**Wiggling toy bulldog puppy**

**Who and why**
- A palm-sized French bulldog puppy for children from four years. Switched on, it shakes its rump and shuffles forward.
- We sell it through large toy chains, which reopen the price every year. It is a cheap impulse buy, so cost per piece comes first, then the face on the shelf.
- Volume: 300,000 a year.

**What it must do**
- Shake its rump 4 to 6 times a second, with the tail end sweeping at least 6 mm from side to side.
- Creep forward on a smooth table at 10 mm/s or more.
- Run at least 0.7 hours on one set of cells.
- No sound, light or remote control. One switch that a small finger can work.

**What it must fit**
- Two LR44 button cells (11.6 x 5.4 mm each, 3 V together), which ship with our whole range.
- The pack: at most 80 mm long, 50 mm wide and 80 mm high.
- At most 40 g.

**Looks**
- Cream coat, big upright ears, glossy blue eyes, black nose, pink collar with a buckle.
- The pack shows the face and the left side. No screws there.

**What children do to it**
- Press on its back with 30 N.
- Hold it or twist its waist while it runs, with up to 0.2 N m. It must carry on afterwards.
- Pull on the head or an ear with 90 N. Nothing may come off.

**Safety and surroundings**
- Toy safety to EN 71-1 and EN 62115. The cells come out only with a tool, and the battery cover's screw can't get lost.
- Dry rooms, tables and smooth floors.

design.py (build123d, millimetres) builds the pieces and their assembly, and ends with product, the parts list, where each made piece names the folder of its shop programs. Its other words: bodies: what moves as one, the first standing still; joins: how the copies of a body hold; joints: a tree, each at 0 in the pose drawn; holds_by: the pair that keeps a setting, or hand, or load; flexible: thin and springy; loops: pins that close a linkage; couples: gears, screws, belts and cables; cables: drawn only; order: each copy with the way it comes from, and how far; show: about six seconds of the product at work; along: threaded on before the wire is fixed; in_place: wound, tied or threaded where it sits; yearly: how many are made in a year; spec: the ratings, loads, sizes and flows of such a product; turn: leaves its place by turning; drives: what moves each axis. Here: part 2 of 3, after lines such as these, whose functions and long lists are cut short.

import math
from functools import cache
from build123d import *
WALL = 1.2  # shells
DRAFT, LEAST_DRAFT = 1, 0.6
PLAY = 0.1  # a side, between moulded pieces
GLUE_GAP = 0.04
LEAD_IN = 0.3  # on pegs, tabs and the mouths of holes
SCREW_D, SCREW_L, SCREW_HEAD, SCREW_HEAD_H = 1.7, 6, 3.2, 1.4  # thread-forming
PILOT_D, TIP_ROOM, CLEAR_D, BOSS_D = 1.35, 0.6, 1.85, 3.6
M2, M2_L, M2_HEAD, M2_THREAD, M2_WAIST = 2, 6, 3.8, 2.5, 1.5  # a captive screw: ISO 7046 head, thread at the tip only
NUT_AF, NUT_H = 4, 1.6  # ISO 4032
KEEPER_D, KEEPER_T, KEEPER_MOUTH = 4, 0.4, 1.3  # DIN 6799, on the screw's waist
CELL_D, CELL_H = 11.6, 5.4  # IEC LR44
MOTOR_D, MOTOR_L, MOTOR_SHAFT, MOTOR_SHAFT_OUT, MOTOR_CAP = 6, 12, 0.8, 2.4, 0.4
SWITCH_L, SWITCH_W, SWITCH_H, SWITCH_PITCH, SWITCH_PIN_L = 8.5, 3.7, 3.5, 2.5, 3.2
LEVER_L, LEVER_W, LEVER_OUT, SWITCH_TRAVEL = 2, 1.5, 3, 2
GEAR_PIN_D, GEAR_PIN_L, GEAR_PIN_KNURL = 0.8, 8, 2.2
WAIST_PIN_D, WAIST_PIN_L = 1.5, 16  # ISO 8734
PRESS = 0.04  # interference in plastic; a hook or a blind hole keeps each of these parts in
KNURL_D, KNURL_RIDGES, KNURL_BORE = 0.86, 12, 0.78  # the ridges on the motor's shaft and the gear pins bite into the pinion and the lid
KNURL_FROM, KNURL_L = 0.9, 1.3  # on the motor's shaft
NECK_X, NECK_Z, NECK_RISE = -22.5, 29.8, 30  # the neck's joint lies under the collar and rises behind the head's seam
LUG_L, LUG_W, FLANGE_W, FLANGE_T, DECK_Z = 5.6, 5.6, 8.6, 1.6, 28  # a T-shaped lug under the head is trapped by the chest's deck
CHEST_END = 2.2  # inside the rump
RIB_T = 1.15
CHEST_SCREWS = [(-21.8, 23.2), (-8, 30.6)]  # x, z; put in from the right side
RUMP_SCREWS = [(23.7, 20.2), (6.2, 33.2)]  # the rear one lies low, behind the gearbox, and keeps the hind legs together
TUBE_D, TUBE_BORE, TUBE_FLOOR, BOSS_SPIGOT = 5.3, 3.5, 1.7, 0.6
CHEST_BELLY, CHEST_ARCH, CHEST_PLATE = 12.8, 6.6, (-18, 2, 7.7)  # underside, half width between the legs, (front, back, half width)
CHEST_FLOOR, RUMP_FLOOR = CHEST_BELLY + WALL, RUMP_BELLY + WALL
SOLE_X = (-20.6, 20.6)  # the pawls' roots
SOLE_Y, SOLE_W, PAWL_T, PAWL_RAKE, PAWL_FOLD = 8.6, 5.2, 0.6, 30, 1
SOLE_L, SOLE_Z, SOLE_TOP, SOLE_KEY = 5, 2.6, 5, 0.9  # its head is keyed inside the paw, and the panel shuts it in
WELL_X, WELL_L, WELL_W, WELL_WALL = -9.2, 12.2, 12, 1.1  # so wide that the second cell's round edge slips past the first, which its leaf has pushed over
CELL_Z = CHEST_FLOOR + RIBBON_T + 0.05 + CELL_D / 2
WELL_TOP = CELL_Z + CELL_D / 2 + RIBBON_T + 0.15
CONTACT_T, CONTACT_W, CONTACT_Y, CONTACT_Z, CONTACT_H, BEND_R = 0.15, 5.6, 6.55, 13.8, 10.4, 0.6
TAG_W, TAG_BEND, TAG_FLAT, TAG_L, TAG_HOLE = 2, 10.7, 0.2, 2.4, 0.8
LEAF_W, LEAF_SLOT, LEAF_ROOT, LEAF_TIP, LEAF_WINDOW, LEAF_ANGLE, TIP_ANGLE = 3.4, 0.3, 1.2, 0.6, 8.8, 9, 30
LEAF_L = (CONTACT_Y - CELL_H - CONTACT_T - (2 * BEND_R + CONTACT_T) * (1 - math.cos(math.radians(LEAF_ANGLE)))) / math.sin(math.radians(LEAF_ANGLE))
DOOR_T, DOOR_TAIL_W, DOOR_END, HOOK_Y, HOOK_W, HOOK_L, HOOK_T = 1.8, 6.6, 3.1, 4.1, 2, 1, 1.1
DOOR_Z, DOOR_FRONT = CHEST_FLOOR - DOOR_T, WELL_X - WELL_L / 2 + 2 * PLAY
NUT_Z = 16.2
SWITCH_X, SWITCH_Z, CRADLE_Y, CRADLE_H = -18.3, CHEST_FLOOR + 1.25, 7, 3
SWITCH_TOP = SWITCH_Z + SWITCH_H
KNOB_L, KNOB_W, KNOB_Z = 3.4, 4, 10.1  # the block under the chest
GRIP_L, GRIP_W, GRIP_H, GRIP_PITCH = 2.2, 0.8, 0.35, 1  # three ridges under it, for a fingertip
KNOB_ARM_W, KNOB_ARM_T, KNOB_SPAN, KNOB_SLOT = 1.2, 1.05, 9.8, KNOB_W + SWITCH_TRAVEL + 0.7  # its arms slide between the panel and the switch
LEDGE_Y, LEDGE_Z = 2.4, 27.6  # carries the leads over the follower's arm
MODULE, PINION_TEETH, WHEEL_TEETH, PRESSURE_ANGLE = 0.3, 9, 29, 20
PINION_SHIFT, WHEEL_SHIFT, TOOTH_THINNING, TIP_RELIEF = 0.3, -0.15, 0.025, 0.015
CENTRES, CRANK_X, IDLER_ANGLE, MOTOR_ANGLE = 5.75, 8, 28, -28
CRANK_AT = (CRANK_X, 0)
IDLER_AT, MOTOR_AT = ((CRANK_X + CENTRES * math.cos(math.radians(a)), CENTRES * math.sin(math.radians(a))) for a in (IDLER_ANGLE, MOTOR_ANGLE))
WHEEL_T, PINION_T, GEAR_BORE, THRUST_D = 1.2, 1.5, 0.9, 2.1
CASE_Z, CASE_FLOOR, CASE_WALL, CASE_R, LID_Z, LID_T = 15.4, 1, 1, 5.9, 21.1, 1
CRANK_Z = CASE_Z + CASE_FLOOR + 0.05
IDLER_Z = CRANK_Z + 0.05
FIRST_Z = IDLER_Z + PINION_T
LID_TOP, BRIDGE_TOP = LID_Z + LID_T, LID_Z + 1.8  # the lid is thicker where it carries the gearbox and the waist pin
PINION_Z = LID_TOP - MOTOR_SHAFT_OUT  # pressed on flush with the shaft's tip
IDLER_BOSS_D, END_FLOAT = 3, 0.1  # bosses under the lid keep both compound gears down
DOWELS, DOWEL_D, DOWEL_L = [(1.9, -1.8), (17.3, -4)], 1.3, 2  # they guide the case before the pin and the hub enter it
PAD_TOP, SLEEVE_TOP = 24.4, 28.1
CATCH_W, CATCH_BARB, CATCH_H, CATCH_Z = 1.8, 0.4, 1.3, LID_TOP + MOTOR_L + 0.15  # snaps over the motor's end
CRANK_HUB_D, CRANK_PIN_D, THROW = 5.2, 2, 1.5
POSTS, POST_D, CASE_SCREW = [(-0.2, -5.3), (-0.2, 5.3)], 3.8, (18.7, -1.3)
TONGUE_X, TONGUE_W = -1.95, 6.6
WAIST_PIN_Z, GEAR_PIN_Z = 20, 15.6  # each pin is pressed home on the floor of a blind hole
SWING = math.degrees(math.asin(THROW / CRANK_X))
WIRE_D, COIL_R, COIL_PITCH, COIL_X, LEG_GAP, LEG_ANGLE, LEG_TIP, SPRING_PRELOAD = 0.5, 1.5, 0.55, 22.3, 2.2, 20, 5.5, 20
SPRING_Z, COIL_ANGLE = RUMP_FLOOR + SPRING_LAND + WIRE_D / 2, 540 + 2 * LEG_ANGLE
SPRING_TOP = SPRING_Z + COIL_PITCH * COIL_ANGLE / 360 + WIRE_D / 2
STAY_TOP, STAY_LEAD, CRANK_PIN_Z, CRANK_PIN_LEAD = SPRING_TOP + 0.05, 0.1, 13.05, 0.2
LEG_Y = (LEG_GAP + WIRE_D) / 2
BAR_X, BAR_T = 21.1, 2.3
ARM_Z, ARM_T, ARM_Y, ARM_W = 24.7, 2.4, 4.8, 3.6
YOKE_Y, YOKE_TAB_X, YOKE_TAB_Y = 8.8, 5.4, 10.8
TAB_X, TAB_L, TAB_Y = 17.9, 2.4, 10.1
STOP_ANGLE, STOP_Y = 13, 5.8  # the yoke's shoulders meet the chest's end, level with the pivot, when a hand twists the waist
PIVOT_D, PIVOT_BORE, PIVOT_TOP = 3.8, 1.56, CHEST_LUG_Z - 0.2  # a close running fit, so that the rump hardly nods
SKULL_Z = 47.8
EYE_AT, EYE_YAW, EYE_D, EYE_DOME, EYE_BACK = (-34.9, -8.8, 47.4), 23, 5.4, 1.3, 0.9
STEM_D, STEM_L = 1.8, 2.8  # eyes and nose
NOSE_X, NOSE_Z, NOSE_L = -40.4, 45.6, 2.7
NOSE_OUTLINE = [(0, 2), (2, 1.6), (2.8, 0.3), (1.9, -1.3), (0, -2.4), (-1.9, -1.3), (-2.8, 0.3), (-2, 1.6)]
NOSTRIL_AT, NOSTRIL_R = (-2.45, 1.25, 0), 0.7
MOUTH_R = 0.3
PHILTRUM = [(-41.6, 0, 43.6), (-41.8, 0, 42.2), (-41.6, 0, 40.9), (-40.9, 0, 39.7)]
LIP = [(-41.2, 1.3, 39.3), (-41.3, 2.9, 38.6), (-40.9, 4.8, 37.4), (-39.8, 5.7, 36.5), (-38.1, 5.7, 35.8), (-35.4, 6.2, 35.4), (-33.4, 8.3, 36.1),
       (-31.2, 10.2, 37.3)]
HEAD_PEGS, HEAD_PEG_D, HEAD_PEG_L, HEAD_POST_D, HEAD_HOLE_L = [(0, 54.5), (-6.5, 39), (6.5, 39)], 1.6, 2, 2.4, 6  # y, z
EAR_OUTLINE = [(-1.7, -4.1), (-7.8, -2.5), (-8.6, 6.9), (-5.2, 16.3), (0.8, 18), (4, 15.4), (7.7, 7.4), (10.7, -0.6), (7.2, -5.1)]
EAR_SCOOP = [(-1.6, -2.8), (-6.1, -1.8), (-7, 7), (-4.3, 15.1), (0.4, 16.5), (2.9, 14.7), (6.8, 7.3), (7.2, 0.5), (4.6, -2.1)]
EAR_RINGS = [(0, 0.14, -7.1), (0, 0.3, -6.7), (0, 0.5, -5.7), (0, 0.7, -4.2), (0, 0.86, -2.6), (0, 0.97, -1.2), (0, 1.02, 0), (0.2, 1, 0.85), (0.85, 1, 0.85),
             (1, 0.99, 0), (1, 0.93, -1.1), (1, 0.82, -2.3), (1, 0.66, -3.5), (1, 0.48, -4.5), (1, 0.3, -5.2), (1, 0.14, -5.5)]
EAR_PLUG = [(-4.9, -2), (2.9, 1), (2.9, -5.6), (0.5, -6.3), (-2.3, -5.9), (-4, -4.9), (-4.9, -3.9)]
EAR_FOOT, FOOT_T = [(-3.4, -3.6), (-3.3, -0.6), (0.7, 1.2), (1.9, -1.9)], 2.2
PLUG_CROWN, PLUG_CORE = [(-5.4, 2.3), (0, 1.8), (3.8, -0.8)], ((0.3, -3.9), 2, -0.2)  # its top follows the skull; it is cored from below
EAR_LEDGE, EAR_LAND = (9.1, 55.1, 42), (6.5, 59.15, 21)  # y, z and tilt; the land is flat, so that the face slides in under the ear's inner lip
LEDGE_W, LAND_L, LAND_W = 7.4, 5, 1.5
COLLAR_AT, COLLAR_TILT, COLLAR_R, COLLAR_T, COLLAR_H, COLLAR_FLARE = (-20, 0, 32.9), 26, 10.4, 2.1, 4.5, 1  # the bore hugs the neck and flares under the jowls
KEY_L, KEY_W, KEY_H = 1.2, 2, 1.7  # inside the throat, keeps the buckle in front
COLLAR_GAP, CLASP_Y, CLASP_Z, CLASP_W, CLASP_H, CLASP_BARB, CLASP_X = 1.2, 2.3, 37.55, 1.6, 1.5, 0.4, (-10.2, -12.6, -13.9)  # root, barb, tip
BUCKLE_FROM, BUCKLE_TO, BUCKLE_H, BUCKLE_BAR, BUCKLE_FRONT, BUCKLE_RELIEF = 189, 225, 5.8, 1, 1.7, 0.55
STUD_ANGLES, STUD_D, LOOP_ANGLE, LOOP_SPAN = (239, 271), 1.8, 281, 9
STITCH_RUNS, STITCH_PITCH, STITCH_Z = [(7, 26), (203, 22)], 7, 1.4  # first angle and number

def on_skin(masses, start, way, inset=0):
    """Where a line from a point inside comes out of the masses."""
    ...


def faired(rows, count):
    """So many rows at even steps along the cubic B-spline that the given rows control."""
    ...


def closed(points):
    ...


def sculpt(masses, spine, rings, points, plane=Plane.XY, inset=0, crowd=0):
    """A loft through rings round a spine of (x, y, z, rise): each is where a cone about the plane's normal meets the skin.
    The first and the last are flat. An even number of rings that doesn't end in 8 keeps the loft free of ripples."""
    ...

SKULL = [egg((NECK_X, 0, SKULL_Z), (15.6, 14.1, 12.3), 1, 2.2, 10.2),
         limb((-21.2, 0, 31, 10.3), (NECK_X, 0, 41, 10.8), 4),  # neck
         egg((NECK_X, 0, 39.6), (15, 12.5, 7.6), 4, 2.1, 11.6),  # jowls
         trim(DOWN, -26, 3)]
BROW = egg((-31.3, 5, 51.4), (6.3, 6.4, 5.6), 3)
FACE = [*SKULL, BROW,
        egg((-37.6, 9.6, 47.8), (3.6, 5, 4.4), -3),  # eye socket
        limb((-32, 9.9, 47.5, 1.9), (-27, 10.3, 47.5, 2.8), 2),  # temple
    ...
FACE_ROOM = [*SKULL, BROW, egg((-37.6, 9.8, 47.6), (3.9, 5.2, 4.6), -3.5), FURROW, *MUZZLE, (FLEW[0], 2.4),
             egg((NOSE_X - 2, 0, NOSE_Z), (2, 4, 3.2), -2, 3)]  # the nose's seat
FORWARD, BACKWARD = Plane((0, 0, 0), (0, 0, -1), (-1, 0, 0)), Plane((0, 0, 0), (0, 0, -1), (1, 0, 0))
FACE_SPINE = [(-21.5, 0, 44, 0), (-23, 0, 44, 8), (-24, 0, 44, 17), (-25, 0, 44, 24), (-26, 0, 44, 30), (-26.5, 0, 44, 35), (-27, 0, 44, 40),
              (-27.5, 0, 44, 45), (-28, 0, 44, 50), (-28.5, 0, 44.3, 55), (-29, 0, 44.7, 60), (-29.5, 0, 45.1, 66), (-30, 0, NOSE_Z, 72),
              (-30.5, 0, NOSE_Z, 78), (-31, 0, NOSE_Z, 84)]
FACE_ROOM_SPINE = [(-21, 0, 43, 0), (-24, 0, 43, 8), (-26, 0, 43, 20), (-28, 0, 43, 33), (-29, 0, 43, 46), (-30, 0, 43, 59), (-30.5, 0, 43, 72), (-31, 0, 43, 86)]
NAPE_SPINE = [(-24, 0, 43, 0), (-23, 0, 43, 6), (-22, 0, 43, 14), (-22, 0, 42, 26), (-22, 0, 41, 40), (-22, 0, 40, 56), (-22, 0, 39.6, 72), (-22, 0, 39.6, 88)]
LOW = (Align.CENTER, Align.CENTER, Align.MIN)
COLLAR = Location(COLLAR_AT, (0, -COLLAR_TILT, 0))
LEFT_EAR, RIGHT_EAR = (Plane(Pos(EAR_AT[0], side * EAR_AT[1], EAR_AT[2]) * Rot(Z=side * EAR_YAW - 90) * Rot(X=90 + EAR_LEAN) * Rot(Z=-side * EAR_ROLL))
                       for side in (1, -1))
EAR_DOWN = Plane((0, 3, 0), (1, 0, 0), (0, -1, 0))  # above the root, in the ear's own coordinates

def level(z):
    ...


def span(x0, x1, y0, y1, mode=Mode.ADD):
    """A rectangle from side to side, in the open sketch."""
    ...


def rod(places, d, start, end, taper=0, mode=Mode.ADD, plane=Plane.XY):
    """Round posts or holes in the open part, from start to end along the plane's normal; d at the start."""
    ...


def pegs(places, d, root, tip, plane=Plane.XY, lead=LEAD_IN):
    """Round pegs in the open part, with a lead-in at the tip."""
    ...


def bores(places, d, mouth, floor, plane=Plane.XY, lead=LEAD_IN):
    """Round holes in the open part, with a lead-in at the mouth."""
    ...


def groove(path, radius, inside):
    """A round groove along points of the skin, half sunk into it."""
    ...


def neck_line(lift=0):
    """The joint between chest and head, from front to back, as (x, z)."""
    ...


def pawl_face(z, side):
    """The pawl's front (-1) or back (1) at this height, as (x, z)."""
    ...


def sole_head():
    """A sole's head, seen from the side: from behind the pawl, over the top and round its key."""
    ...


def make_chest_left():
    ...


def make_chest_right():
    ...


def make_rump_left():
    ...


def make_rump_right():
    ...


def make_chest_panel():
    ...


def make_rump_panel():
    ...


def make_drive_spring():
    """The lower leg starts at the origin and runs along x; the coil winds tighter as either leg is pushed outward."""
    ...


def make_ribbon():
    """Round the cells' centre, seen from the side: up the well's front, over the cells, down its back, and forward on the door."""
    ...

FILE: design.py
def make_battery_door():
    with BuildPart() as door:
        with BuildSketch(level(DOOR_Z)) as plan:
            span(DOOR_FRONT, WELL_X + WELL_L / 2 - 0.15, -WELL_W / 2 + 0.15, WELL_W / 2 - 0.15)
            span(WELL_X, DOOR_END, -DOOR_TAIL_W / 2, DOOR_TAIL_W / 2)
            fillet(plan.vertices().group_by(Axis.X)[-1], 2)
        extrude(amount=DOOR_T)
        chamfer(door.edges().group_by(Axis.Z)[0], 0.4)
        with BuildSketch(Plane.XZ):  # the front leans back, so that the door swings until its screw is clear
            Polygon((DOOR_FRONT, CHEST_FLOOR - 0.2), (DOOR_FRONT, DOOR_Z), (DOOR_FRONT + 0.6, DOOR_Z), align=None)
        extrude(amount=WELL_W, both=True, mode=Mode.SUBTRACT)
        with Locations(Plane((0, 0, DOOR_Z), z_dir=(0, 0, -1))):
            CounterSinkHole(M2 / 2 + PLAY, M2_HEAD / 2, counter_sink_angle=90)
        with BuildSketch(Plane.XZ.offset(-HOOK_Y), Plane.XZ.offset(HOOK_Y)):  # hooks
            tip, underside = DOOR_FRONT - HOOK_L - PLAY, CHEST_FLOOR + PLAY
            Polygon((tip, underside), (DOOR_FRONT, underside), (DOOR_FRONT, CHEST_FLOOR), (DOOR_FRONT + 2, CHEST_FLOOR),
                    (DOOR_FRONT + 1.1, underside + HOOK_T), (tip, underside + HOOK_T), align=None)
        extrude(amount=HOOK_W / 2, both=True)
    return door.part


def make_switch_knob():
    top = CHEST_FLOOR + 0.05 + KNOB_ARM_T - KNOB_Z
    with BuildPart() as knob:
        with BuildSketch(level(top)) as plan:
            Rectangle(KNOB_L, KNOB_W)
        extrude(-plan.sketch.face(), top - GRIP_H, taper=LEAST_DRAFT)
        fillet(knob.edges().filter_by_position(Axis.Z, 0, top - 1), 0.5)
        with BuildSketch(level(GRIP_H)) as ridges:
            with GridLocations(0, GRIP_PITCH, 1, 3):
                Rectangle(GRIP_L, GRIP_W)
        extrude(ridges.sketch, -GRIP_H, taper=25)
        with Locations((0, 0, top - KNOB_ARM_T)):
            Box(KNOB_ARM_W, KNOB_SPAN, KNOB_ARM_T, align=LOW)
        with Locations((0, 0, SWITCH_Z - LEVER_OUT - 0.2 - KNOB_Z)):
            Box(LEVER_W + 0.1, LEVER_L + 0.1, top, align=LOW, mode=Mode.SUBTRACT)
    return knob.part


def make_sole():
    """The pawl's round tip stands on z = 0."""
    rake, r = math.radians(PAWL_RAKE), PAWL_T / 2
    front, back = (pawl_face(r + side * r * math.sin(rake), side) for side in (-1, 1))
    with BuildPart() as sole:
        with BuildSketch(Plane.XZ):
            with BuildLine():
                Polyline(back, pawl_face(SOLE_Z, 1), *sole_head(), front)
                TangentArc(front, back, tangent=(math.sin(rake), -math.cos(rake)))
            make_face()
        extrude(amount=SOLE_W / 2, both=True)
    return sole.part


# ---- Head
def nose_outline(size=1, x=0):
    return closed([(x, y * size, z * size) for y, z in NOSE_OUTLINE])


def eye_back(play=0):
    """The eye's conical back and its stem, for a left eye at the origin."""
    with BuildPart(mode=Mode.PRIVATE) as back:
        with Locations(Plane((0, 0, 0), (0, 0, 1), (math.cos(math.radians(EYE_YAW)), math.sin(math.radians(EYE_YAW)), 0))):
            Cone(EYE_D / 2 + play, EYE_D / 2 - EYE_BACK + play, EYE_BACK + play, align=LOW)
        rod([(0, 0)], STEM_D + 2 * play, 0.6, STEM_L + 40 * play, plane=Plane.YZ)
    return back.part


def make_eye():
    sight = Plane((0, 0, 0), (0, 0, 1), (math.sin(math.radians(EYE_YAW)), -math.cos(math.radians(EYE_YAW)), 0))
    with BuildPart() as eye:
        with BuildSketch(sight):
            with BuildLine():
                dome = TangentArc((0, EYE_DOME), (EYE_D / 2, 0), tangent=(1, 0))
                Polyline(dome @ 1, (0, 0), dome @ 0)
            make_face()
        revolve(axis=Axis((0, 0, 0), sight.y_dir))
        add(eye_back())
    return eye.part


def make_nose():
    with BuildPart() as nose:
        add(Solid.make_loft([nose_outline(size, -NOSE_L * way) for size, way in ((1, 0), (0.985, 0.3), (0.9, 0.58), (0.7, 0.81), (0.4, 0.95), (0.08, 1))]))
        x, y, z = NOSTRIL_AT
        with Locations((x, y, z), (x, -y, z)):
            Sphere(NOSTRIL_R, rotation=(0, 90, 0), mode=Mode.SUBTRACT)
        rod([(0, 0)], STEM_D, 0, STEM_L, plane=Plane.YZ)
    return nose.part


def mouth_line(points, radius):
    """A groove in the face, along a line through these points."""
    inside = Vector(-33, 0, 41)
    line = Edge.make_spline([Vector(p) for p in points])
    count = 31 if line.length > 10 else 3
    return groove([on_skin(FACE, inside, tuple((line @ (k / count) - inside).normalized())) for k in range(count + 1)], radius, inside)


def ear_seat(y, z, tilt, side=-1):
    """A plane under the left ear, or the right: its origin lies in the head's seam, and its x runs toward the tail."""
    return Plane((NECK_X, side * y, z), (1, 0, 0), (0, side * math.sin(math.radians(tilt)), math.cos(math.radians(tilt))))


def in_ear(plane):
    return Plane(LEFT_EAR.location.inverse() * plane.location)


def ear_stock(outline, play=0):
    """An outline of the left ear's root, drawn down into the head."""
    with BuildPart(mode=Mode.PRIVATE) as stock:
        with BuildSketch(EAR_DOWN):
            Polygon(*outline, align=None)
            if play:
                offset(amount=play, kind=Kind.INTERSECTION)
        extrude(amount=9, dir=EAR_DOWN.z_dir, taper=LEAST_DRAFT)
    return stock.part


def ear_notches(play):
    """What the head's back leaves free for both plugs."""
    left = ear_stock(EAR_PLUG, play).moved(LEFT_EAR.location)
    return [left, left.mirror(Plane.XZ)]


def head_shell(skin, room, plane, post_d):
    """Starts one half of the head in the open part; the plane lies in the seam and faces that half."""
    def side(lift):
        front, *rest = neck_line(lift)
        with BuildSketch(Plane.XZ, mode=Mode.PRIVATE) as profile:
            Polygon((front[0], front[1] + 25 * math.tan(math.radians(DRAFT))), *rest, (rest[-1][0], 70), (front[0], 70), align=None)
        return profile.sketch
    add(skin)
    extrude(side(0.03), 25, both=True, mode=Mode.INTERSECT)
    split(bisect_by=plane)
    flange = DECK_Z - PLAY - 0.03
    with BuildSketch(plane) as lug:
        span(-LUG_W / 2, LUG_W / 2, flange, NECK_Z + 2.4)
        span(-FLANGE_W / 2, FLANGE_W / 2, flange - FLANGE_T, flange)
    extrude(lug.sketch, LUG_L / 2)
    with BuildPart() as hollow:
        add(room)
        extrude(side(1.4), 25, both=True, mode=Mode.INTERSECT)
        rod(HEAD_PEGS, post_d, -3, 20, -LEAST_DRAFT, Mode.SUBTRACT, plane)
    add(hollow.part, mode=Mode.SUBTRACT)


def make_head_face():
    seam = Plane((NECK_X, 0, 0), (0, -1, 0), (-1, 0, 0))
    with BuildPart() as face:
        with BuildPart(mode=Mode.PRIVATE) as skin:
            add(sculpt(FACE, FACE_SPINE[::-1], 64, 144, FORWARD))
            for side in (-1, 1):
                with BuildSketch(ear_seat(*EAR_LAND, side).rotated((0, -LEAST_DRAFT, 0))):
                    SlotOverall(2 * LAND_L, LAND_W)
                extrude(amount=-1.2)
        with BuildPart(mode=Mode.PRIVATE) as room:
            add(sculpt(FACE_ROOM, FACE_ROOM_SPINE, 34, 80, FORWARD, WALL + PLAY))
            for side in (-1, 1):
                ledge = ear_seat(*EAR_LEDGE, side)
                with BuildSketch(Plane(ledge.origin, -ledge.y_dir, (-1, 0, 0)).offset(-2)):
                    span(-LEDGE_W / 2, LEDGE_W / 2, 0, 3)
                extrude(amount=12, taper=-LEAST_DRAFT, mode=Mode.SUBTRACT)
        head_shell(skin.part, room.part, seam, HEAD_POST_D)
        pegs(HEAD_PEGS, HEAD_PEG_D, 0, -HEAD_PEG_L, seam)
        add(mouth_line([*LIP[::-1], PHILTRUM[-1], *[(x, -y, z) for x, y, z in LIP]], MOUTH_R), mode=Mode.SUBTRACT)
        add(mouth_line(PHILTRUM, MOUTH_R - 0.06), mode=Mode.SUBTRACT)
        with BuildPart(mode=Mode.SUBTRACT) as seats:
            with Locations(EYE_AT):
                add(eye_back(GLUE_GAP))
            extrude(seats.faces().filter_by(GeomType.PLANE).sort_by(SortBy.AREA)[-1], 8, dir=(-1, 0, 0))
            mirror(about=Plane.XZ)
        extrude(Face(nose_outline(1.025, NOSE_X + GLUE_GAP)).moved(Location((0, 0, NOSE_Z))), 6, dir=(-1, 0, 0), mode=Mode.SUBTRACT)
        rod([(0, NOSE_Z)], STEM_D + 2 * GLUE_GAP, NOSE_X, NOSE_X + STEM_L + 1, mode=Mode.SUBTRACT, plane=Plane.YZ)
    return face.part


def make_head_back():
    seam = Plane.YZ.offset(NECK_X)
    with BuildPart() as back:
        head_shell(sculpt(SKULL, NAPE_SPINE, 32, 72, BACKWARD), sculpt(SKULL, NAPE_SPINE, 22, 48, BACKWARD, WALL + PLAY), seam, BOSS_D)
        bores(HEAD_PEGS, HEAD_PEG_D + 2 * GLUE_GAP, 0, HEAD_HOLE_L, seam)
        add(ear_notches(GLUE_GAP), mode=Mode.SUBTRACT)
        with BuildSketch(Plane.YZ.offset(CLASP_X[2])):  # for the collar's lugs
            with Locations((-CLASP_Y, CLASP_Z + CLASP_H / 2), (CLASP_Y, CLASP_Z + CLASP_H / 2)):
                Rectangle(CLASP_W + PLAY, CLASP_H + PLAY)
        extrude(amount=5, mode=Mode.SUBTRACT)
    return back.part


def crown(grow):
    """The cap of the skull that the left ear stands on, in the ear's own coordinates."""
    upright = Plane(LEFT_EAR.origin, LEFT_EAR.x_dir, LEFT_EAR.y_dir)
    return LEFT_EAR.to_local_coords(sculpt([*SKULL, BROW], [(NECK_X, 0, SKULL_Z, rise) for rise in (0, 22, 44, 66, 87)], 26, 64, upright, -grow))


def lip_relief(grow=0):
    """What the face's land takes off the left ear's inner lip."""
    with BuildPart(mode=Mode.PRIVATE) as relief:
        with BuildSketch(in_ear(ear_seat(*EAR_LAND)).offset(GLUE_GAP + grow)):
            span(-LAND_L - 2, GLUE_GAP + 2 * PLAY + grow, -LAND_W - grow, LAND_W + grow)
        extrude(amount=-2)
    return relief.part


@cache
def make_ear_left():
    """One skin runs over the back, round the lip and into the hollow, which faces +z."""
    rings = []
    for part, size, w in faired(EAR_RINGS, 34):
        corners = [(size * (u + (p - u) * part), size * (v + (q - v) * part), w) for (u, v), (p, q) in zip(EAR_OUTLINE, EAR_SCOOP)]
        rings.append(closed([tuple(p) for p in faired([corners[-1], *corners, *corners[:2]], 4 * len(corners) + 9)][4:-5]))
    with BuildPart() as ear:
        add(Solid.make_loft(rings))
        add(crown(GLUE_GAP + 0.02), mode=Mode.SUBTRACT)
        add(lip_relief(), mode=Mode.SUBTRACT)
        ledge = in_ear(ear_seat(*EAR_LEDGE)).offset(-2 * GLUE_GAP)
        with BuildPart():  # root
            add(ear_stock(EAR_PLUG))
            with BuildSketch():
                with BuildLine():
                    arc = ThreePointArc(*PLUG_CROWN)
                    Polyline(arc @ 1, (PLUG_CROWN[-1][0], -8), (PLUG_CROWN[0][0], -8), arc @ 0)
                make_face()
            extrude(amount=8, both=True, mode=Mode.INTERSECT)
            split(bisect_by=in_ear(Plane.YZ.offset(NECK_X + GLUE_GAP)))
            with BuildPart():
                add(ear_stock(EAR_FOOT))
                split(bisect_by=ledge, keep=Keep.BOTTOM)
            split(bisect_by=ledge.offset(-FOOT_T))
            at, d, top = PLUG_CORE
            rod([at], d, EAR_DOWN.origin.Y - top, 9, -DRAFT, Mode.SUBTRACT, EAR_DOWN)
    return ear.part


def make_ear_right():
    with BuildPart() as ear:
        add(make_ear_left())
        mirror(about=Plane.YZ, mode=Mode.REPLACE)
    return ear.part

def make_collar():
    outer = COLLAR_R + COLLAR_T

    def band(start, sweep, r0, r1, height, z=0, radius=0, mode=Mode.ADD):
        with BuildSketch(Plane.XZ.rotated((0, 0, start))) as section:
            span(r0, r1, z - height / 2, z + height / 2)
            if radius:
                fillet(section.vertices(), radius)
        revolve(section.sketch, Axis.Z, sweep, mode=mode)
    bar, length = math.degrees(BUCKLE_FRONT / outer), BUCKLE_TO - BUCKLE_FROM
    with BuildPart() as collar:
        with BuildSketch(Plane.XZ) as strap:
            with BuildLine():
                ThreePointArc((outer - 0.12, -COLLAR_H / 2), (outer, 0), (outer - 0.12, COLLAR_H / 2))
                Polyline((outer - 0.12, COLLAR_H / 2), (COLLAR_R + COLLAR_FLARE, COLLAR_H / 2), (COLLAR_R, 0), (COLLAR_R + 0.05, -COLLAR_H / 2),
                         (outer - 0.12, -COLLAR_H / 2))
            make_face()
            fillet([v for v in strap.vertices() if abs(v.Y) > 1], 0.4)
        revolve(axis=Axis.Z)
        with Locations((-COLLAR_R, 0, -KEY_H / 2)):
            Box(2 * KEY_L, KEY_W, KEY_H)
        with Locations((outer, 0)):
            Box(outer, COLLAR_GAP, 2 * COLLAR_H, mode=Mode.SUBTRACT)
        with BuildSketch(Plane(COLLAR.inverse() * Pos(0, 0, CLASP_Z))):  # lugs
            root, barb, tip = CLASP_X
            side = [(root, CLASP_W / 2), (barb, CLASP_W / 2), (barb, CLASP_W / 2 + CLASP_BARB), (tip, CLASP_W / 2 - LEAD_IN)]
            with Locations((0, -CLASP_Y), (0, CLASP_Y)):
                Polygon(*side, *[(x, -y) for x, y in side[::-1]], align=None)
        extrude(amount=CLASP_H)
        with BuildPart():  # buckle
            band(BUCKLE_FROM, length, outer - 0.7, outer + BUCKLE_RELIEF, BUCKLE_H, radius=0.45)
            band(BUCKLE_FROM + bar, length, outer - 0.2, outer + 2, BUCKLE_H - 2 * BUCKLE_BAR, mode=Mode.SUBTRACT)
            band(BUCKLE_FROM + 1, length / 2.5, outer - 0.3, outer + BUCKLE_RELIEF + 0.15, 0.7, radius=0.25)  # prong
        band(LOOP_ANGLE - LOOP_SPAN / 2, LOOP_SPAN, outer - 0.7, outer + 0.4, COLLAR_H + 0.6, radius=0.45)  # keeper loop
        with Locations(*[Rot(0, 0, angle) * Plane.YZ.offset(outer - 0.05).location * Pos(0, -0.1) for angle in STUD_ANGLES]):  # eyelets
            Torus(STUD_D / 2 - 0.15, 0.22)
        with BuildPart(mode=Mode.PRIVATE) as stitches:
            for z in (-STITCH_Z, STITCH_Z):
                band(0, STITCH_PITCH * 0.6, outer - 0.3, outer + 0.08, 0.35, z)
        for first, count in STITCH_RUNS:
            with PolarLocations(0, count, first, count * STITCH_PITCH):
                add(stitches.part)
    return collar.part


# ---- Drive
def teeth(count, shift):
    """The outline of an involute spur gear with one tooth on +x."""
    angle, pitch_r = math.radians(PRESSURE_ANGLE), MODULE * count / 2
    base_r, root_r, tip_r = pitch_r * math.cos(angle), pitch_r + MODULE * (shift - 1.25), pitch_r + MODULE * (shift + 1) - TIP_RELIEF
    half = (MODULE * (math.pi / 2 + 2 * shift * math.tan(angle)) - TOOTH_THINNING) / (2 * pitch_r) + math.tan(angle) - angle

    def flank(r, tooth, side):
        roll = math.acos(min(base_r / r, 1))
        turn = math.tau * tooth / count + side * (half - math.tan(roll) + roll)
        return r * math.cos(turn), r * math.sin(turn), 0
    edges, heights = [], (base_r, (base_r + tip_r) / 2, tip_r)
    for k in range(count):
        edges += [Edge.make_line(flank(root_r, k, -1), flank(base_r, k, -1)), Edge.make_three_point_arc(*(flank(r, k, -1) for r in heights)),
                  Edge.make_line(flank(tip_r, k, -1), flank(tip_r, k, 1)), Edge.make_three_point_arc(*(flank(r, k, 1) for r in heights[::-1])),
                  Edge.make_line(flank(base_r, k, 1), flank(root_r, k, 1)), Edge.make_line(flank(root_r, k, 1), flank(root_r, k + 1, -1))]
    return Face(Wire(edges))


def make_pinion():
    with BuildPart() as pinion:
        extrude(teeth(PINION_TEETH, PINION_SHIFT), PINION_T, dir=(0, 0, 1))
        bores([(0, 0)], KNURL_BORE, PINION_T, 0, lead=0.15)  # pressed on the motor's knurled shaft
    return pinion.part


def make_compound_gear():
    with BuildPart() as gear:
        extrude(teeth(PINION_TEETH, PINION_SHIFT), PINION_T, dir=(0, 0, 1))
        extrude(teeth(WHEEL_TEETH, WHEEL_SHIFT).moved(Location((0, 0, PINION_T))), WHEEL_T, dir=(0, 0, 1))
        bores([(0, 0)], GEAR_BORE, PINION_T + WHEEL_T, 0, lead=0.2)
    return gear.part


def make_crank_gear():
    """The wheel stands on z = 0 and runs on its pin; the hub reaches through the case's floor, and the crank pin hangs under it."""
    hub, top = -CASE_FLOOR, FIRST_Z - 0.03 - CRANK_Z
    with BuildPart() as gear:
        extrude(teeth(WHEEL_TEETH, WHEEL_SHIFT), WHEEL_T + 0.1, dir=(0, 0, 1))
        rod([(0, 0)], CRANK_HUB_D, hub, 0)
        rod([(0, 0)], THRUST_D, 0, top)  # carries the first gear
        pegs([(-THROW, 0)], CRANK_PIN_D, hub, CRANK_PIN_Z - CRANK_Z, lead=CRANK_PIN_LEAD)
        bores([(0, 0)], GEAR_BORE, top, hub, lead=0.15)
    return gear.part


def case_plan():
    """The outline that the case and its lid share."""
    with BuildSketch(mode=Mode.PRIVATE) as plan:
        with Locations(CRANK_AT, IDLER_AT):
            Circle(CASE_R)
        with Locations(MOTOR_AT):
            Circle(MOTOR_D / 2 + 1)
        for start, end in ((MOTOR_AT, CASE_SCREW), (DOWELS[1], CASE_SCREW)):
            SlotCenterPoint(((start[0] + end[0]) / 2, (start[1] + end[1]) / 2), end, BOSS_D)
        span(TONGUE_X, CRANK_X, -TONGUE_W / 2, TONGUE_W / 2)
        fillet([v for v in plan.vertices() if v.X < CRANK_X], 0.5)
    return plan.sketch


def make_gear_case():
    with BuildPart() as case:
        with BuildSketch(level(LID_Z)) as plan:
            add(case_plan())
        extrude(-plan.sketch.face(), LID_Z - CASE_Z, taper=LEAST_DRAFT)
        for at, r in ((CRANK_AT, CASE_R - CASE_WALL), (IDLER_AT, CASE_R - CASE_WALL), (MOTOR_AT, MOTOR_D / 2 - 0.3)):  # the gears' room
            with Locations((*at, CASE_Z + CASE_FLOOR)):
                Cone(r - 0.05, r, LID_Z - CASE_Z - CASE_FLOOR, align=LOW, mode=Mode.SUBTRACT)
        with BuildSketch(level(CASE_Z)):  # the tongue lies on the door's nut
            span(TONGUE_X - 1, CHEST_PLATE[1] + 0.2, -TONGUE_W, TONGUE_W)
        extrude(amount=NUT_Z + NUT_H + 0.05 - CASE_Z, mode=Mode.SUBTRACT)
        rod([(0, 0)], M2 + 0.4, CASE_Z, DOOR_Z + M2_L + TIP_ROOM, mode=Mode.SUBTRACT)
        bores([(0, 0)], WAIST_PIN_D - PRESS, LID_Z, WAIST_PIN_Z, lead=0.2)
        bores([CRANK_AT], CRANK_HUB_D + 0.2, CASE_Z + CASE_FLOOR, CASE_Z)
        bores([IDLER_AT], GEAR_PIN_D + 0.04, CASE_Z + CASE_FLOOR, CASE_Z)
        bores(DOWELS, DOWEL_D + 2 * PLAY, LID_Z, LID_Z - DOWEL_L - PLAY, lead=0.2)
        bores([CASE_SCREW], PILOT_D, LID_Z, CASE_Z)
    return case.part


def catch_way(grow=0):
    """The channel that forms the underside of the motor's catch."""
    x, y = MOTOR_AT
    with BuildPart(mode=Mode.PRIVATE) as way:
        with BuildSketch(level(LID_Z - grow)) as plan:
            span(x - CATCH_W / 2 - 0.2 - grow, x + CATCH_W / 2 + 0.2 + grow, y + 1, y + MOTOR_D / 2 + 0.15 + grow)
        extrude(plan.sketch, CATCH_Z - LID_Z + 2 * grow, taper=LEAST_DRAFT)
    return way.part


def make_gear_lid():
    with BuildPart() as lid:
        with BuildSketch(level(LID_Z)):
            add(case_plan())
        extrude(amount=LID_T)
        with BuildSketch(level(LID_Z)) as bridge:  # its wings lie on the panel's posts
            with Locations((POSTS[0][0], 0)):
                SlotCenterToCenter(2 * POSTS[1][1], BOSS_D - 0.1, rotation=90)
            span(0, CRANK_X - 0.5, -TONGUE_W / 2, TONGUE_W / 2)
            fillet([v for v in bridge.vertices() if 0 < v.X < CRANK_X / 2 and abs(v.Y) < TONGUE_W / 2 + PLAY], 0.6)
        extrude(amount=BRIDGE_TOP - LID_Z)
        with BuildSketch(level(LID_TOP)) as pad:  # holds the gear pins
            Polygon(CRANK_AT, MOTOR_AT, IDLER_AT, align=None)
            offset(amount=1.4)
        extrude(pad.sketch, PAD_TOP - LID_TOP, dir=(0, 0, 1))
        rod([MOTOR_AT], MOTOR_D + 2.1, LID_TOP, SLEEVE_TOP, DRAFT)
        rod([(0, 0)], PIVOT_D - 0.6, BRIDGE_TOP, BRIDGE_TOP + 0.15)  # thrust face under the follower
        rod([MOTOR_AT], MOTOR_D - PRESS, LID_TOP, SLEEVE_TOP, mode=Mode.SUBTRACT)
        chamfer(lid.edges().group_by(Axis.Z)[-1].sort_by(SortBy.RADIUS)[0], 0.3)
        with BuildSketch(level(LID_TOP)) as catch:
            x, y = MOTOR_AT[0], MOTOR_AT[1] + MOTOR_D / 2
            span(x - CATCH_W / 2, x + CATCH_W / 2, y - CATCH_BARB - 0.13, y + 1.15)
        extrude(catch.sketch, CATCH_Z + CATCH_H - LID_TOP, taper=LEAST_DRAFT)
        with BuildSketch(Plane.YZ.offset(x)) as lead_in:
            Polygon((y - CATCH_BARB - 0.3, CATCH_Z), (y + 0.3, CATCH_Z + CATCH_H + PLAY), (y - 1, CATCH_Z + CATCH_H + PLAY), align=None)
        extrude(lead_in.sketch, CATCH_W, both=True, mode=Mode.SUBTRACT)
        add(catch_way(), mode=Mode.SUBTRACT)
        rod([MOTOR_AT], 3.8, LID_Z, LID_TOP, mode=Mode.SUBTRACT)  # the motor goes in and out with its pinion on
        pegs(DOWELS, DOWEL_D, LID_Z, LID_Z - DOWEL_L)
        aside = Vector(IDLER_AT) + (Vector(IDLER_AT) - Vector(CRANK_AT)).normalized() * (IDLER_BOSS_D - THRUST_D) / 2  # clear of the first wheel
        for at, boss, d, gear_z in ((CRANK_AT, CRANK_AT, THRUST_D, FIRST_Z), (IDLER_AT, aside, IDLER_BOSS_D, IDLER_Z)):
            face = gear_z + PINION_T + WHEEL_T + END_FLOAT
            rod([boss], d, face, LID_Z)
            bores([at], KNURL_BORE, face, GEAR_PIN_Z + GEAR_PIN_L, lead=0.2)
        bores([(0, 0)], WAIST_PIN_D - PRESS, BRIDGE_TOP + 0.15, LID_Z)
        rod([*POSTS, CASE_SCREW], CLEAR_D, LID_Z, BRIDGE_TOP, mode=Mode.SUBTRACT)
    return lid.part


def stop_face(y):
    """Where the chest's end lies at the stop, so far from the middle."""
    return (CHEST_END - y * math.tan(math.radians(DRAFT)) + y * math.sin(math.radians(STOP_ANGLE))) / math.cos(math.radians(STOP_ANGLE)), y


def make_follower():
    back, outer, tab_back, yoke_back = BAR_X + BAR_T, ARM_Y + ARM_W, TAB_X + TAB_L, YOKE_TAB_X + TAB_L
    with BuildPart() as follower:
        with BuildSketch(level(ARM_Z)) as plan:  # the arm passes the motor on the right; four tabs go into the rump, up to their shoulders
            yoke = [(-1.2, 1.2), stop_face(STOP_Y), stop_face(YOKE_Y), (YOKE_TAB_X, YOKE_Y), (YOKE_TAB_X, YOKE_TAB_Y), (yoke_back, YOKE_TAB_Y)]
            tab = [(TAB_X, outer), (TAB_X, TAB_Y), (tab_back, TAB_Y), (tab_back, outer), (back - 1.2, outer - 1.4), (back, ARM_Y - 0.3)]
            corners = [(yoke_back, ARM_Y), (BAR_X, ARM_Y), (BAR_X, -ARM_Y)]
            Polygon(*[(x, -y) for x, y in yoke], *corners, (TAB_X - 0.8, -ARM_Y), (TAB_X - 0.8, -outer), *[(x, -y) for x, y in tab], *tab[::-1],
                    (yoke_back, outer), *yoke[::-1], align=None)
            fillet([v for v in plan.vertices() if any(math.dist((v.X, v.Y), corner) < PLAY for corner in corners)], 0.6)
        extrude(amount=ARM_T)
        chamfer([e for e in follower.edges() if any(all(abs(abs(v.Y) - tip) < 0.01 for v in e.vertices()) for tip in (TAB_Y, YOKE_TAB_Y))], LEAD_IN)
        rod([(0, 0)], PIVOT_D, BRIDGE_TOP + 0.2, ARM_Z + ARM_T)
        rod([(0, 0)], PIVOT_D, ARM_Z + ARM_T, PIVOT_TOP, DRAFT)
        bores([(0, 0)], PIVOT_BORE, PIVOT_TOP, BRIDGE_TOP)
    return follower.part


# ---- Cell contact, lying flat with its leaf up
def make_contact():
    """It stands in its slot, with its solder tag folded over the slot's wall."""
    middle = BEND_R + CONTACT_T / 2
    with BuildPart() as contact:
        with BuildSketch() as flat:
            span(-CONTACT_W / 2, CONTACT_W / 2, 0, CONTACT_H)
            fillet(flat.vertices(), 0.3)
            span(-LEAF_W / 2 - LEAF_SLOT, LEAF_W / 2 + LEAF_SLOT, LEAF_ROOT, LEAF_WINDOW, Mode.SUBTRACT)
        extrude(amount=CONTACT_T)
        with BuildSketch(Plane.YZ):
            with BuildLine():
                root = JernArc((LEAF_ROOT, CONTACT_T / 2), (1, 0), middle, LEAF_ANGLE)
                leaf = Line(root @ 1, root @ 1 + (root % 1) * LEAF_L)
                crest = JernArc(leaf @ 1, leaf % 1, middle, -TIP_ANGLE)
                Line(crest @ 1, crest @ 1 + (crest % 1) * LEAF_TIP)
            trace(line_width=CONTACT_T)
        extrude(amount=LEAF_W / 2, both=True)
        with BuildSketch(Plane.YZ):
            with BuildLine():
                tag = Line((CONTACT_H, CONTACT_T / 2), (TAG_BEND, CONTACT_T / 2))
                for length in (TAG_FLAT, TAG_L):
                    bend = JernArc(tag @ 1, tag % 1, middle, -90)
                    tag = Line(bend @ 1, bend @ 1 + (bend % 1) * length)
            trace(line_width=CONTACT_T)
        extrude(amount=TAG_W / 2, both=True)
        rod([(0, TAG_BEND - TAG_L + TAG_W / 2)], TAG_HOLE, -3 * BEND_R, -BEND_R, mode=Mode.SUBTRACT)
    return contact.part


# ---- Bought parts
def make_screw():
    shank, head, height = SCREW_D / 2, SCREW_HEAD / 2, SCREW_HEAD_H
    with BuildPart() as screw:
        with BuildSketch(Plane.XZ):
            Polygon((0, -SCREW_L), (0.15, -SCREW_L), (shank, 1.35 - SCREW_L), (shank, 0), (head, 0), (head, height / 2), (head - 0.2, height * 0.8),
                    (head * 2 / 3, height), (0, height), align=None)
        revolve(axis=Axis.Z)
        with BuildSketch(level(height)):  # cross recess
            Rectangle(head * 1.1, 0.45)
            Rectangle(0.45, head * 1.1)
        extrude(amount=-height * 0.6, mode=Mode.SUBTRACT)
    return screw.part


def make_door_screw():
    r, waist, run_out = M2 / 2, M2_WAIST / 2, M2_THREAD - M2_L
    with BuildPart() as screw:
        with BuildSketch(Plane.XZ):
            Polygon((0, -M2_L), (r - 0.2, -M2_L), (r, 0.2 - M2_L), (r, run_out), (waist, run_out), (waist, waist - M2_HEAD / 2), (M2_HEAD / 2, 0), (0, 0), align=None)
        revolve(axis=Axis.Z)
        with BuildSketch(Plane.XZ, Plane.YZ):  # cross recess, PH0
            Polygon((-1, 0), (-0.3, -1), (0.3, -1), (1, 0), align=None)
        extrude(amount=0.22, both=True, mode=Mode.SUBTRACT)
    return screw.part


def make_nut():
    with BuildPart() as nut:
        with BuildSketch():
            RegularPolygon(NUT_AF / 2, 6, major_radius=False)
        extrude(amount=NUT_H)
        Hole(M2 / 2)
    return nut.part


def make_keeper():
    with BuildPart() as keeper:
        with BuildSketch():
            Circle(KEEPER_D / 2)
            Circle(M2_WAIST / 2, mode=Mode.SUBTRACT)
            span(0, KEEPER_D, -KEEPER_MOUTH / 2, KEEPER_MOUTH / 2, Mode.SUBTRACT)
        extrude(amount=KEEPER_T)
    return keeper.part


def make_pin(d, length):
    with BuildPart() as pin:
        Cylinder(d / 2, length, align=LOW)
        chamfer(pin.edges().filter_by(GeomType.CIRCLE), d / 8)
    return pin.part


def knurl(start, length):
    """Straight ridges on the shaft in the open part."""
    with BuildSketch(level(start)) as ridges:
        with PolarLocations(KNURL_D / 2 - 0.08, KNURL_RIDGES):
            RegularPolygon(0.08, 3)
    extrude(ridges.sketch, length)


def make_gear_pin():
    with BuildPart() as pin:
        add(make_pin(GEAR_PIN_D, GEAR_PIN_L))
        knurl(GEAR_PIN_L - LEAD_IN - GEAR_PIN_KNURL, GEAR_PIN_KNURL)
    return pin.part


def make_cell():
    """The plus face stands on z = 0."""
    with BuildPart() as cell:
        Cylinder(CELL_D / 2, CELL_H - 0.4, align=LOW)
        fillet(cell.edges().filter_by(GeomType.CIRCLE), 0.5)
        Cylinder(CELL_D / 2 - 1.4, CELL_H, align=LOW)
    return cell.part


def make_motor_can():
    with BuildPart() as can:
        rod([(0, 0)], MOTOR_D, -MOTOR_L, 0)
        fillet(can.edges().group_by(Axis.Z)[-1], 0.4)
        rod([(0, 0)], 2.2, 0, 0.5)  # front bearing
        rod([(0, 0)], MOTOR_D - 1, -MOTOR_L, MOTOR_CAP - MOTOR_L, mode=Mode.SUBTRACT)
        rod([(0, 0)], MOTOR_SHAFT + 0.06, 2 - MOTOR_L, 0.5, mode=Mode.SUBTRACT)
    return can.part


def make_motor_shaft():
    with BuildPart() as shaft:
        rod([(0, 0)], MOTOR_SHAFT, 3 - MOTOR_L, MOTOR_SHAFT_OUT)
        chamfer(shaft.edges().group_by(Axis.Z)[-1], 0.1)
        knurl(KNURL_FROM, KNURL_L)
    return shaft.part


def make_switch_body():
    with BuildPart() as body:
        Box(SWITCH_L, SWITCH_W, SWITCH_H, align=LOW)
        with Locations((0, 0, SWITCH_H)):
            Box(LEVER_L + SWITCH_TRAVEL + 0.2, LEVER_W + 0.2, 2, mode=Mode.SUBTRACT)
        with Locations((0, 0, -SWITCH_PIN_L)), GridLocations(SWITCH_PITCH, 0, 3, 1):
            Box(0.6, 0.4, SWITCH_PIN_L, align=LOW)
    return body.part


def make_switch_lever():
    with BuildPart() as lever:  # at the off end of its travel
        with Locations((-SWITCH_TRAVEL / 2, 0, SWITCH_H - 0.95)):
            Box(LEVER_L, LEVER_W, LEVER_OUT + 0.95, align=LOW)
    return lever.part


def meshed(wheel_turn, toward):
    """How far a pinion is turned to mesh with a wheel that sees it in this direction."""
    return (toward + 180 + 180 / PINION_TEETH - (wheel_turn - toward) * WHEEL_TEETH / PINION_TEETH) % (360 / PINION_TEETH)


IDLER_TURN = meshed(0, IDLER_ANGLE)
FIRST_TURN = meshed(IDLER_TURN, IDLER_ANGLE + 180)
PINION_TURN = meshed(FIRST_TURN, MOTOR_ANGLE)

if __name__ == "__main__":
    home = Location()
    motor, switch = Location((*MOTOR_AT, LID_TOP), (180, 0, 0)), Location((SWITCH_X, 0, SWITCH_TOP), (180, 0, -90))
    eye, sole, gear, contact, screw, cell = make_eye(), make_sole(), make_compound_gear(), make_contact(), make_screw(), make_cell()
    gear_pin = make_gear_pin()
    assembly = Compound(children=[
        home * make_chest_panel(),  # Chest panel-1
        home * make_chest_left(),  # Chest left-1
        home * make_chest_right(),  # Chest right-1
        home * make_rump_left(),  # Rump left-1
        home * make_rump_right(),  # Rump right-1
        home * make_rump_panel(),  # Rump panel-1
        *[Location((x, way * (SOLE_Y + SOLE_W / 2), 0)) * sole for x in SOLE_X for way in (-1, 1)],  # Sole
        home * make_head_face(),  # Face-1
        home * make_head_back(),  # Head back-1
        LEFT_EAR.location * make_ear_left(),  # Ear left-1
        RIGHT_EAR.location * make_ear_right(),  # Ear right-1
        Location(EYE_AT) * eye,  # Eye-1
        Location((EYE_AT[0], -EYE_AT[1], EYE_AT[2]), (180, 0, 0)) * eye,  # Eye-2
        Location((NOSE_X, 0, NOSE_Z)) * make_nose(),  # Nose-1
        COLLAR * make_collar(),  # Collar-1
        home * make_gear_case(),  # Gear case-1
        home * make_gear_lid(),  # Gear lid-1
        Location((*CRANK_AT, CRANK_Z)) * make_crank_gear(),  # Crank gear-1
        Location((*CRANK_AT, FIRST_Z), (0, 0, FIRST_TURN)) * gear,  # Compound gear-1
        Location((*IDLER_AT, IDLER_Z), (0, 0, IDLER_TURN)) * gear,  # Compound gear-2
        Location((*MOTOR_AT, PINION_Z), (0, 0, PINION_TURN)) * make_pinion(),  # Pinion-1
        *[Location((*at, GEAR_PIN_Z)) * gear_pin for at in (CRANK_AT, IDLER_AT)],  # Gear pin
        motor * make_motor_can(),  # Motor can-1
        motor * make_motor_shaft(),  # Motor shaft-1
        home * make_follower(),  # Follower-1
        Location((LEG_TIP, -LEG_Y, SPRING_Z)) * make_drive_spring(),  # Drive spring-1
        Location((0, 0, WAIST_PIN_Z)) * make_pin(WAIST_PIN_D, WAIST_PIN_L),  # Waist pin-1
        Location((WELL_X, -CONTACT_Y, CONTACT_Z), (90, 180, 0)) * contact,  # Contact-1
        Location((WELL_X, CONTACT_Y, CONTACT_Z), (90, 0, 0)) * contact,  # Contact-2
        *[Location((WELL_X, y, CELL_Z), (-90, 0, 0)) * cell for y in (-CELL_H, 0)],  # Cell
        Location((WELL_X, 0, CELL_Z)) * make_ribbon(),  # Pull ribbon-1
        switch * make_switch_body(),  # Switch body-1
        switch * make_switch_lever(),  # Switch lever-1
        Location((SWITCH_X, -SWITCH_TRAVEL / 2, KNOB_Z)) * make_switch_knob(),  # Switch knob-1
        home * make_battery_door(),  # Battery door-1
        Location((0, 0, DOOR_Z), (180, 0, 0)) * make_door_screw(),  # Door screw-1
        Location((0, 0, CHEST_FLOOR)) * make_keeper(),  # Retaining washer-1
        Location((0, 0, NUT_Z), (0, 0, 30)) * make_nut(),  # Door nut-1
        *[Location(at) * screw for at in ((*CASE_SCREW, LID_TOP), *[(*post, BRIDGE_TOP) for post in POSTS])],  # Gearbox screw
        *[Location((x, TUBE_FLOOR, z), (-90, 0, 0)) * screw for x, z in CHEST_SCREWS + RUMP_SCREWS],  # Body screw
    ])

CREAM, NATURAL = "#f6e6d6 plastic", "#f4f4ee plastic"
MOTOR = "coreless brushed DC motor 6 x 12, knurled shaft 0.8, 3 V 50 mA"
SWITCH = "slide switch SPDT, 8.5 x 3.7, 2 mm travel, lever 3"
X, Y, Z, BACK_X, BACK_Y, BACK_Z = [1, 0, 0], [0, 1, 0], [0, 0, 1], [-1, 0, 0], [0, -1, 0], [0, 0, -1]
STAGE = -WHEEL_TEETH / PINION_TEETH
LEAD_D = 0.5  # 32 AWG
CAP_Z, PIN_TOP = LID_TOP + MOTOR_L - MOTOR_CAP, SWITCH_TOP + SWITCH_PIN_L
OVER_LEDGE, OVER_WELL = LEDGE_Z + RIB_T + LEAD_D, WELL_TOP + WELL_WALL + LEAD_D
TAG_Y, TAG_Z = CONTACT_Y + 2 * BEND_R + TAG_FLAT + CONTACT_T + LEAD_D / 2, CONTACT_Z + TAG_BEND - TAG_L + TAG_W / 2


def put(copies, way, travel):
    return {"put": copies if isinstance(copies, list) else [copies], "from": list(way), "travel": travel}


def lead(finish, *through):
    return {"d": LEAD_D, "finish": finish, "through": [["front", list(point), list(way)] for point, way in through]}


def off_the_motor(dx, reach):
    """A motor lead rises from the cap, and bends over and down on the right, beside the catch."""
    x, y = MOTOR_AT[0] + dx, MOTOR_AT[1]
    return ((x, y, CAP_Z), Z), ((x, y + reach / 2, CAP_Z + 1.8), Y), ((x, y + reach, CAP_Z - 0.5), BACK_Z)


product = {
    "name": "Wiggling French bulldog puppy",
    "yearly": 300000,
    "pieces": {
        "Chest left": {"folder": "chest_left", "material": "ABS", "finish": CREAM},
        "Chest right": {"folder": "chest_right", "material": "ABS", "finish": CREAM},
        "Chest panel": {"folder": "chest_panel", "material": "ABS", "finish": CREAM},
        "Rump left": {"folder": "rump_left", "material": "ABS", "finish": CREAM},
        "Rump right": {"folder": "rump_right", "material": "ABS", "finish": CREAM},
        "Rump panel": {"folder": "rump_panel", "material": "ABS", "finish": CREAM},
        "Face": {"folder": "face", "material": "ABS", "finish": CREAM},
        "Head back": {"folder": "head_back", "material": "ABS", "finish": CREAM},
        "Ear left": {"folder": "ear_left", "material": "ABS", "finish": CREAM},
        "Ear right": {"folder": "ear_right", "material": "ABS", "finish": CREAM},
        "Switch knob": {"folder": "switch_knob", "material": "ABS", "finish": CREAM},
        "Battery door": {"folder": "battery_door", "material": "ABS", "finish": CREAM},
        "Eye": {"folder": "eye", "material": "acrylic", "finish": "#1c4f86 plastic"},
        "Nose": {"folder": "nose", "material": "ABS", "finish": "#1a1818 plastic"},
        "Collar": {"folder": "collar", "material": "TPE", "finish": "#ff5c8a plastic"},
        "Sole": {"folder": "sole", "material": "TPE", "finish": CREAM},
        "Gear case": {"folder": "gear_case", "material": "acetal (POM)", "finish": NATURAL},
        "Gear lid": {"folder": "gear_lid", "material": "acetal (POM)", "finish": NATURAL},
        "Follower": {"folder": "follower", "material": "acetal (POM)", "finish": NATURAL},
        "Crank gear": {"folder": "crank_gear", "material": "PA6", "finish": NATURAL},
        "Compound gear": {"folder": "compound_gear", "material": "PA6", "finish": NATURAL},
        "Pinion": {"folder": "pinion", "material": "PA6", "finish": NATURAL},
        "Contact": {"folder": "contact", "material": "spring steel", "finish": "nickel"},
        "Drive spring": {"folder": "drive_spring", "material": "spring steel", "finish": "steel", "flexible": True},
        "Pull ribbon": {"bought": "polyester ribbon 5 x 0.1, cut to 39", "finish": "red fabric", "material": "fabric", "grams": 0.02, "flexible": True},
        "Motor can": {"bought": MOTOR, "finish": "nickel", "material": "steel", "grams": 1.35},
        "Motor shaft": {"bought": MOTOR, "finish": "steel", "material": "steel", "grams": 0.045},
        "Switch body": {"bought": SWITCH, "finish": "nickel", "grams": 0.24},
        "Switch lever": {"bought": SWITCH, "finish": "black plastic", "grams": 0.04},
        "Cell": {"bought": "alkaline button cell LR44 (AG13), 1.5 V 120 mAh", "finish": "nickel", "material": "steel", "grams": 1.95},
        "Gear pin": {"bought": "gear axle 0.8 x 8, hardened and ground steel, knurled at one end", "finish": "ground steel", "material": "steel", "grams": 0.03},
        "Waist pin": {"bought": "hardened dowel pin 1.5 m6 x 16, steel, ISO 8734", "finish": "ground steel", "material": "steel", "grams": 0.22},
        "Gearbox screw": {"bought": "TAPPING 1.7x6"},
        "Body screw": {"bought": "TAPPING 1.7x6"},
        "Door screw": {"bought": "captive countersunk screw M2 x 6, cross recess, ISO 7046 head, waist 1.5", "finish": "nickel", "material": "steel", "grams": 0.13,
                       "threads": [{"male": True, "d": M2, "pitch": 0.4, "from": [0, 0, M2_THREAD - M2_L], "to": [0, 0, -M2_L]}]},
        "Door nut": {"bought": "ISO4032 M2"},
        "Retaining washer": {"bought": "DIN6799 1.5"},
    },
    "bodies": {
        "front": ["Chest panel-1"],
        "rump": ["Follower-1", "Rump left-1", "Rump right-1", "Rump panel-1", "Drive spring-1", "Sole-3", "Sole-4", "Body screw-3", "Body screw-4"],
        "crank": ["Crank gear-1"],
        "second gear": ["Compound gear-2"],
        "first gear": ["Compound gear-1"],
        "rotor": ["Motor shaft-1", "Pinion-1"],
        "slider": ["Switch lever-1", "Switch knob-1"],
    },
    "joins": [
        ["Pinion-1", "Motor shaft-1", "press"], ["Motor can-1", "Gear lid-1", "press"], ["Motor can-1", "Gear lid-1", "snap"],
        ["Gear pin-1", "Gear lid-1", "press"], ["Gear pin-2", "Gear lid-1", "press"],
        ["Waist pin-1", "Gear lid-1", "press"], ["Waist pin-1", "Gear case-1", "press"],
        ["Face-1", "Head back-1", "glue"], ["Nose-1", "Face-1", "glue"], ["Eye-1", "Face-1", "glue"], ["Eye-2", "Face-1", "glue"],
        ["Ear left-1", "Head back-1", "glue"], ["Ear right-1", "Head back-1", "glue"], ["Ear left-1", "Face-1", "glue"], ["Ear right-1", "Face-1", "glue"],
        ["Collar-1", "Head back-1", "snap"], ["Pull ribbon-1", "Chest panel-1", "glue"],
    ],
    "joints": [
        {"name": "crank", "type": "hinge", "on": "front", "moves": "crank", "at": [*CRANK_AT, CRANK_Z], "axis": Z},
        {"name": "waist", "type": "hinge", "on": "front", "moves": "rump", "at": [0, 0, ARM_Z], "axis": Z, "range": [-SWING, SWING]},
        {"name": "second gear", "type": "hinge", "on": "front", "moves": "second gear", "at": [*IDLER_AT, IDLER_Z + 1], "axis": Z},
        {"name": "first gear", "type": "hinge", "on": "front", "moves": "first gear", "at": [*CRANK_AT, FIRST_Z + 1], "axis": Z},
        {"name": "rotor", "type": "hinge", "on": "front", "moves": "rotor", "at": [*MOTOR_AT, LID_TOP], "axis": Z},
        {"name": "switch", "type": "slide", "on": "front", "moves": "slider", "at": [SWITCH_X, 0, SWITCH_Z], "axis": Y, "range": [0, SWITCH_TRAVEL],
         "holds_by": ["Switch lever-1", "Switch body-1"]},
    ],
    "loops": [{"between": ["rump", "crank"], "type": "slot", "along": X, "at": [CRANK_X - THROW, 0, (SPRING_Z + SPRING_TOP) / 2], "axis": Z}],
    "couples": [
        {"follows": "second gear", "drive": "crank", "ratio": STAGE, "between": ["Compound gear-2", "Crank gear-1"]},
        {"follows": "first gear", "drive": "second gear", "ratio": STAGE, "between": ["Compound gear-1", "Compound gear-2"]},
        {"follows": "rotor", "drive": "first gear", "ratio": STAGE, "between": ["Pinion-1", "Compound gear-1"]},
    ],
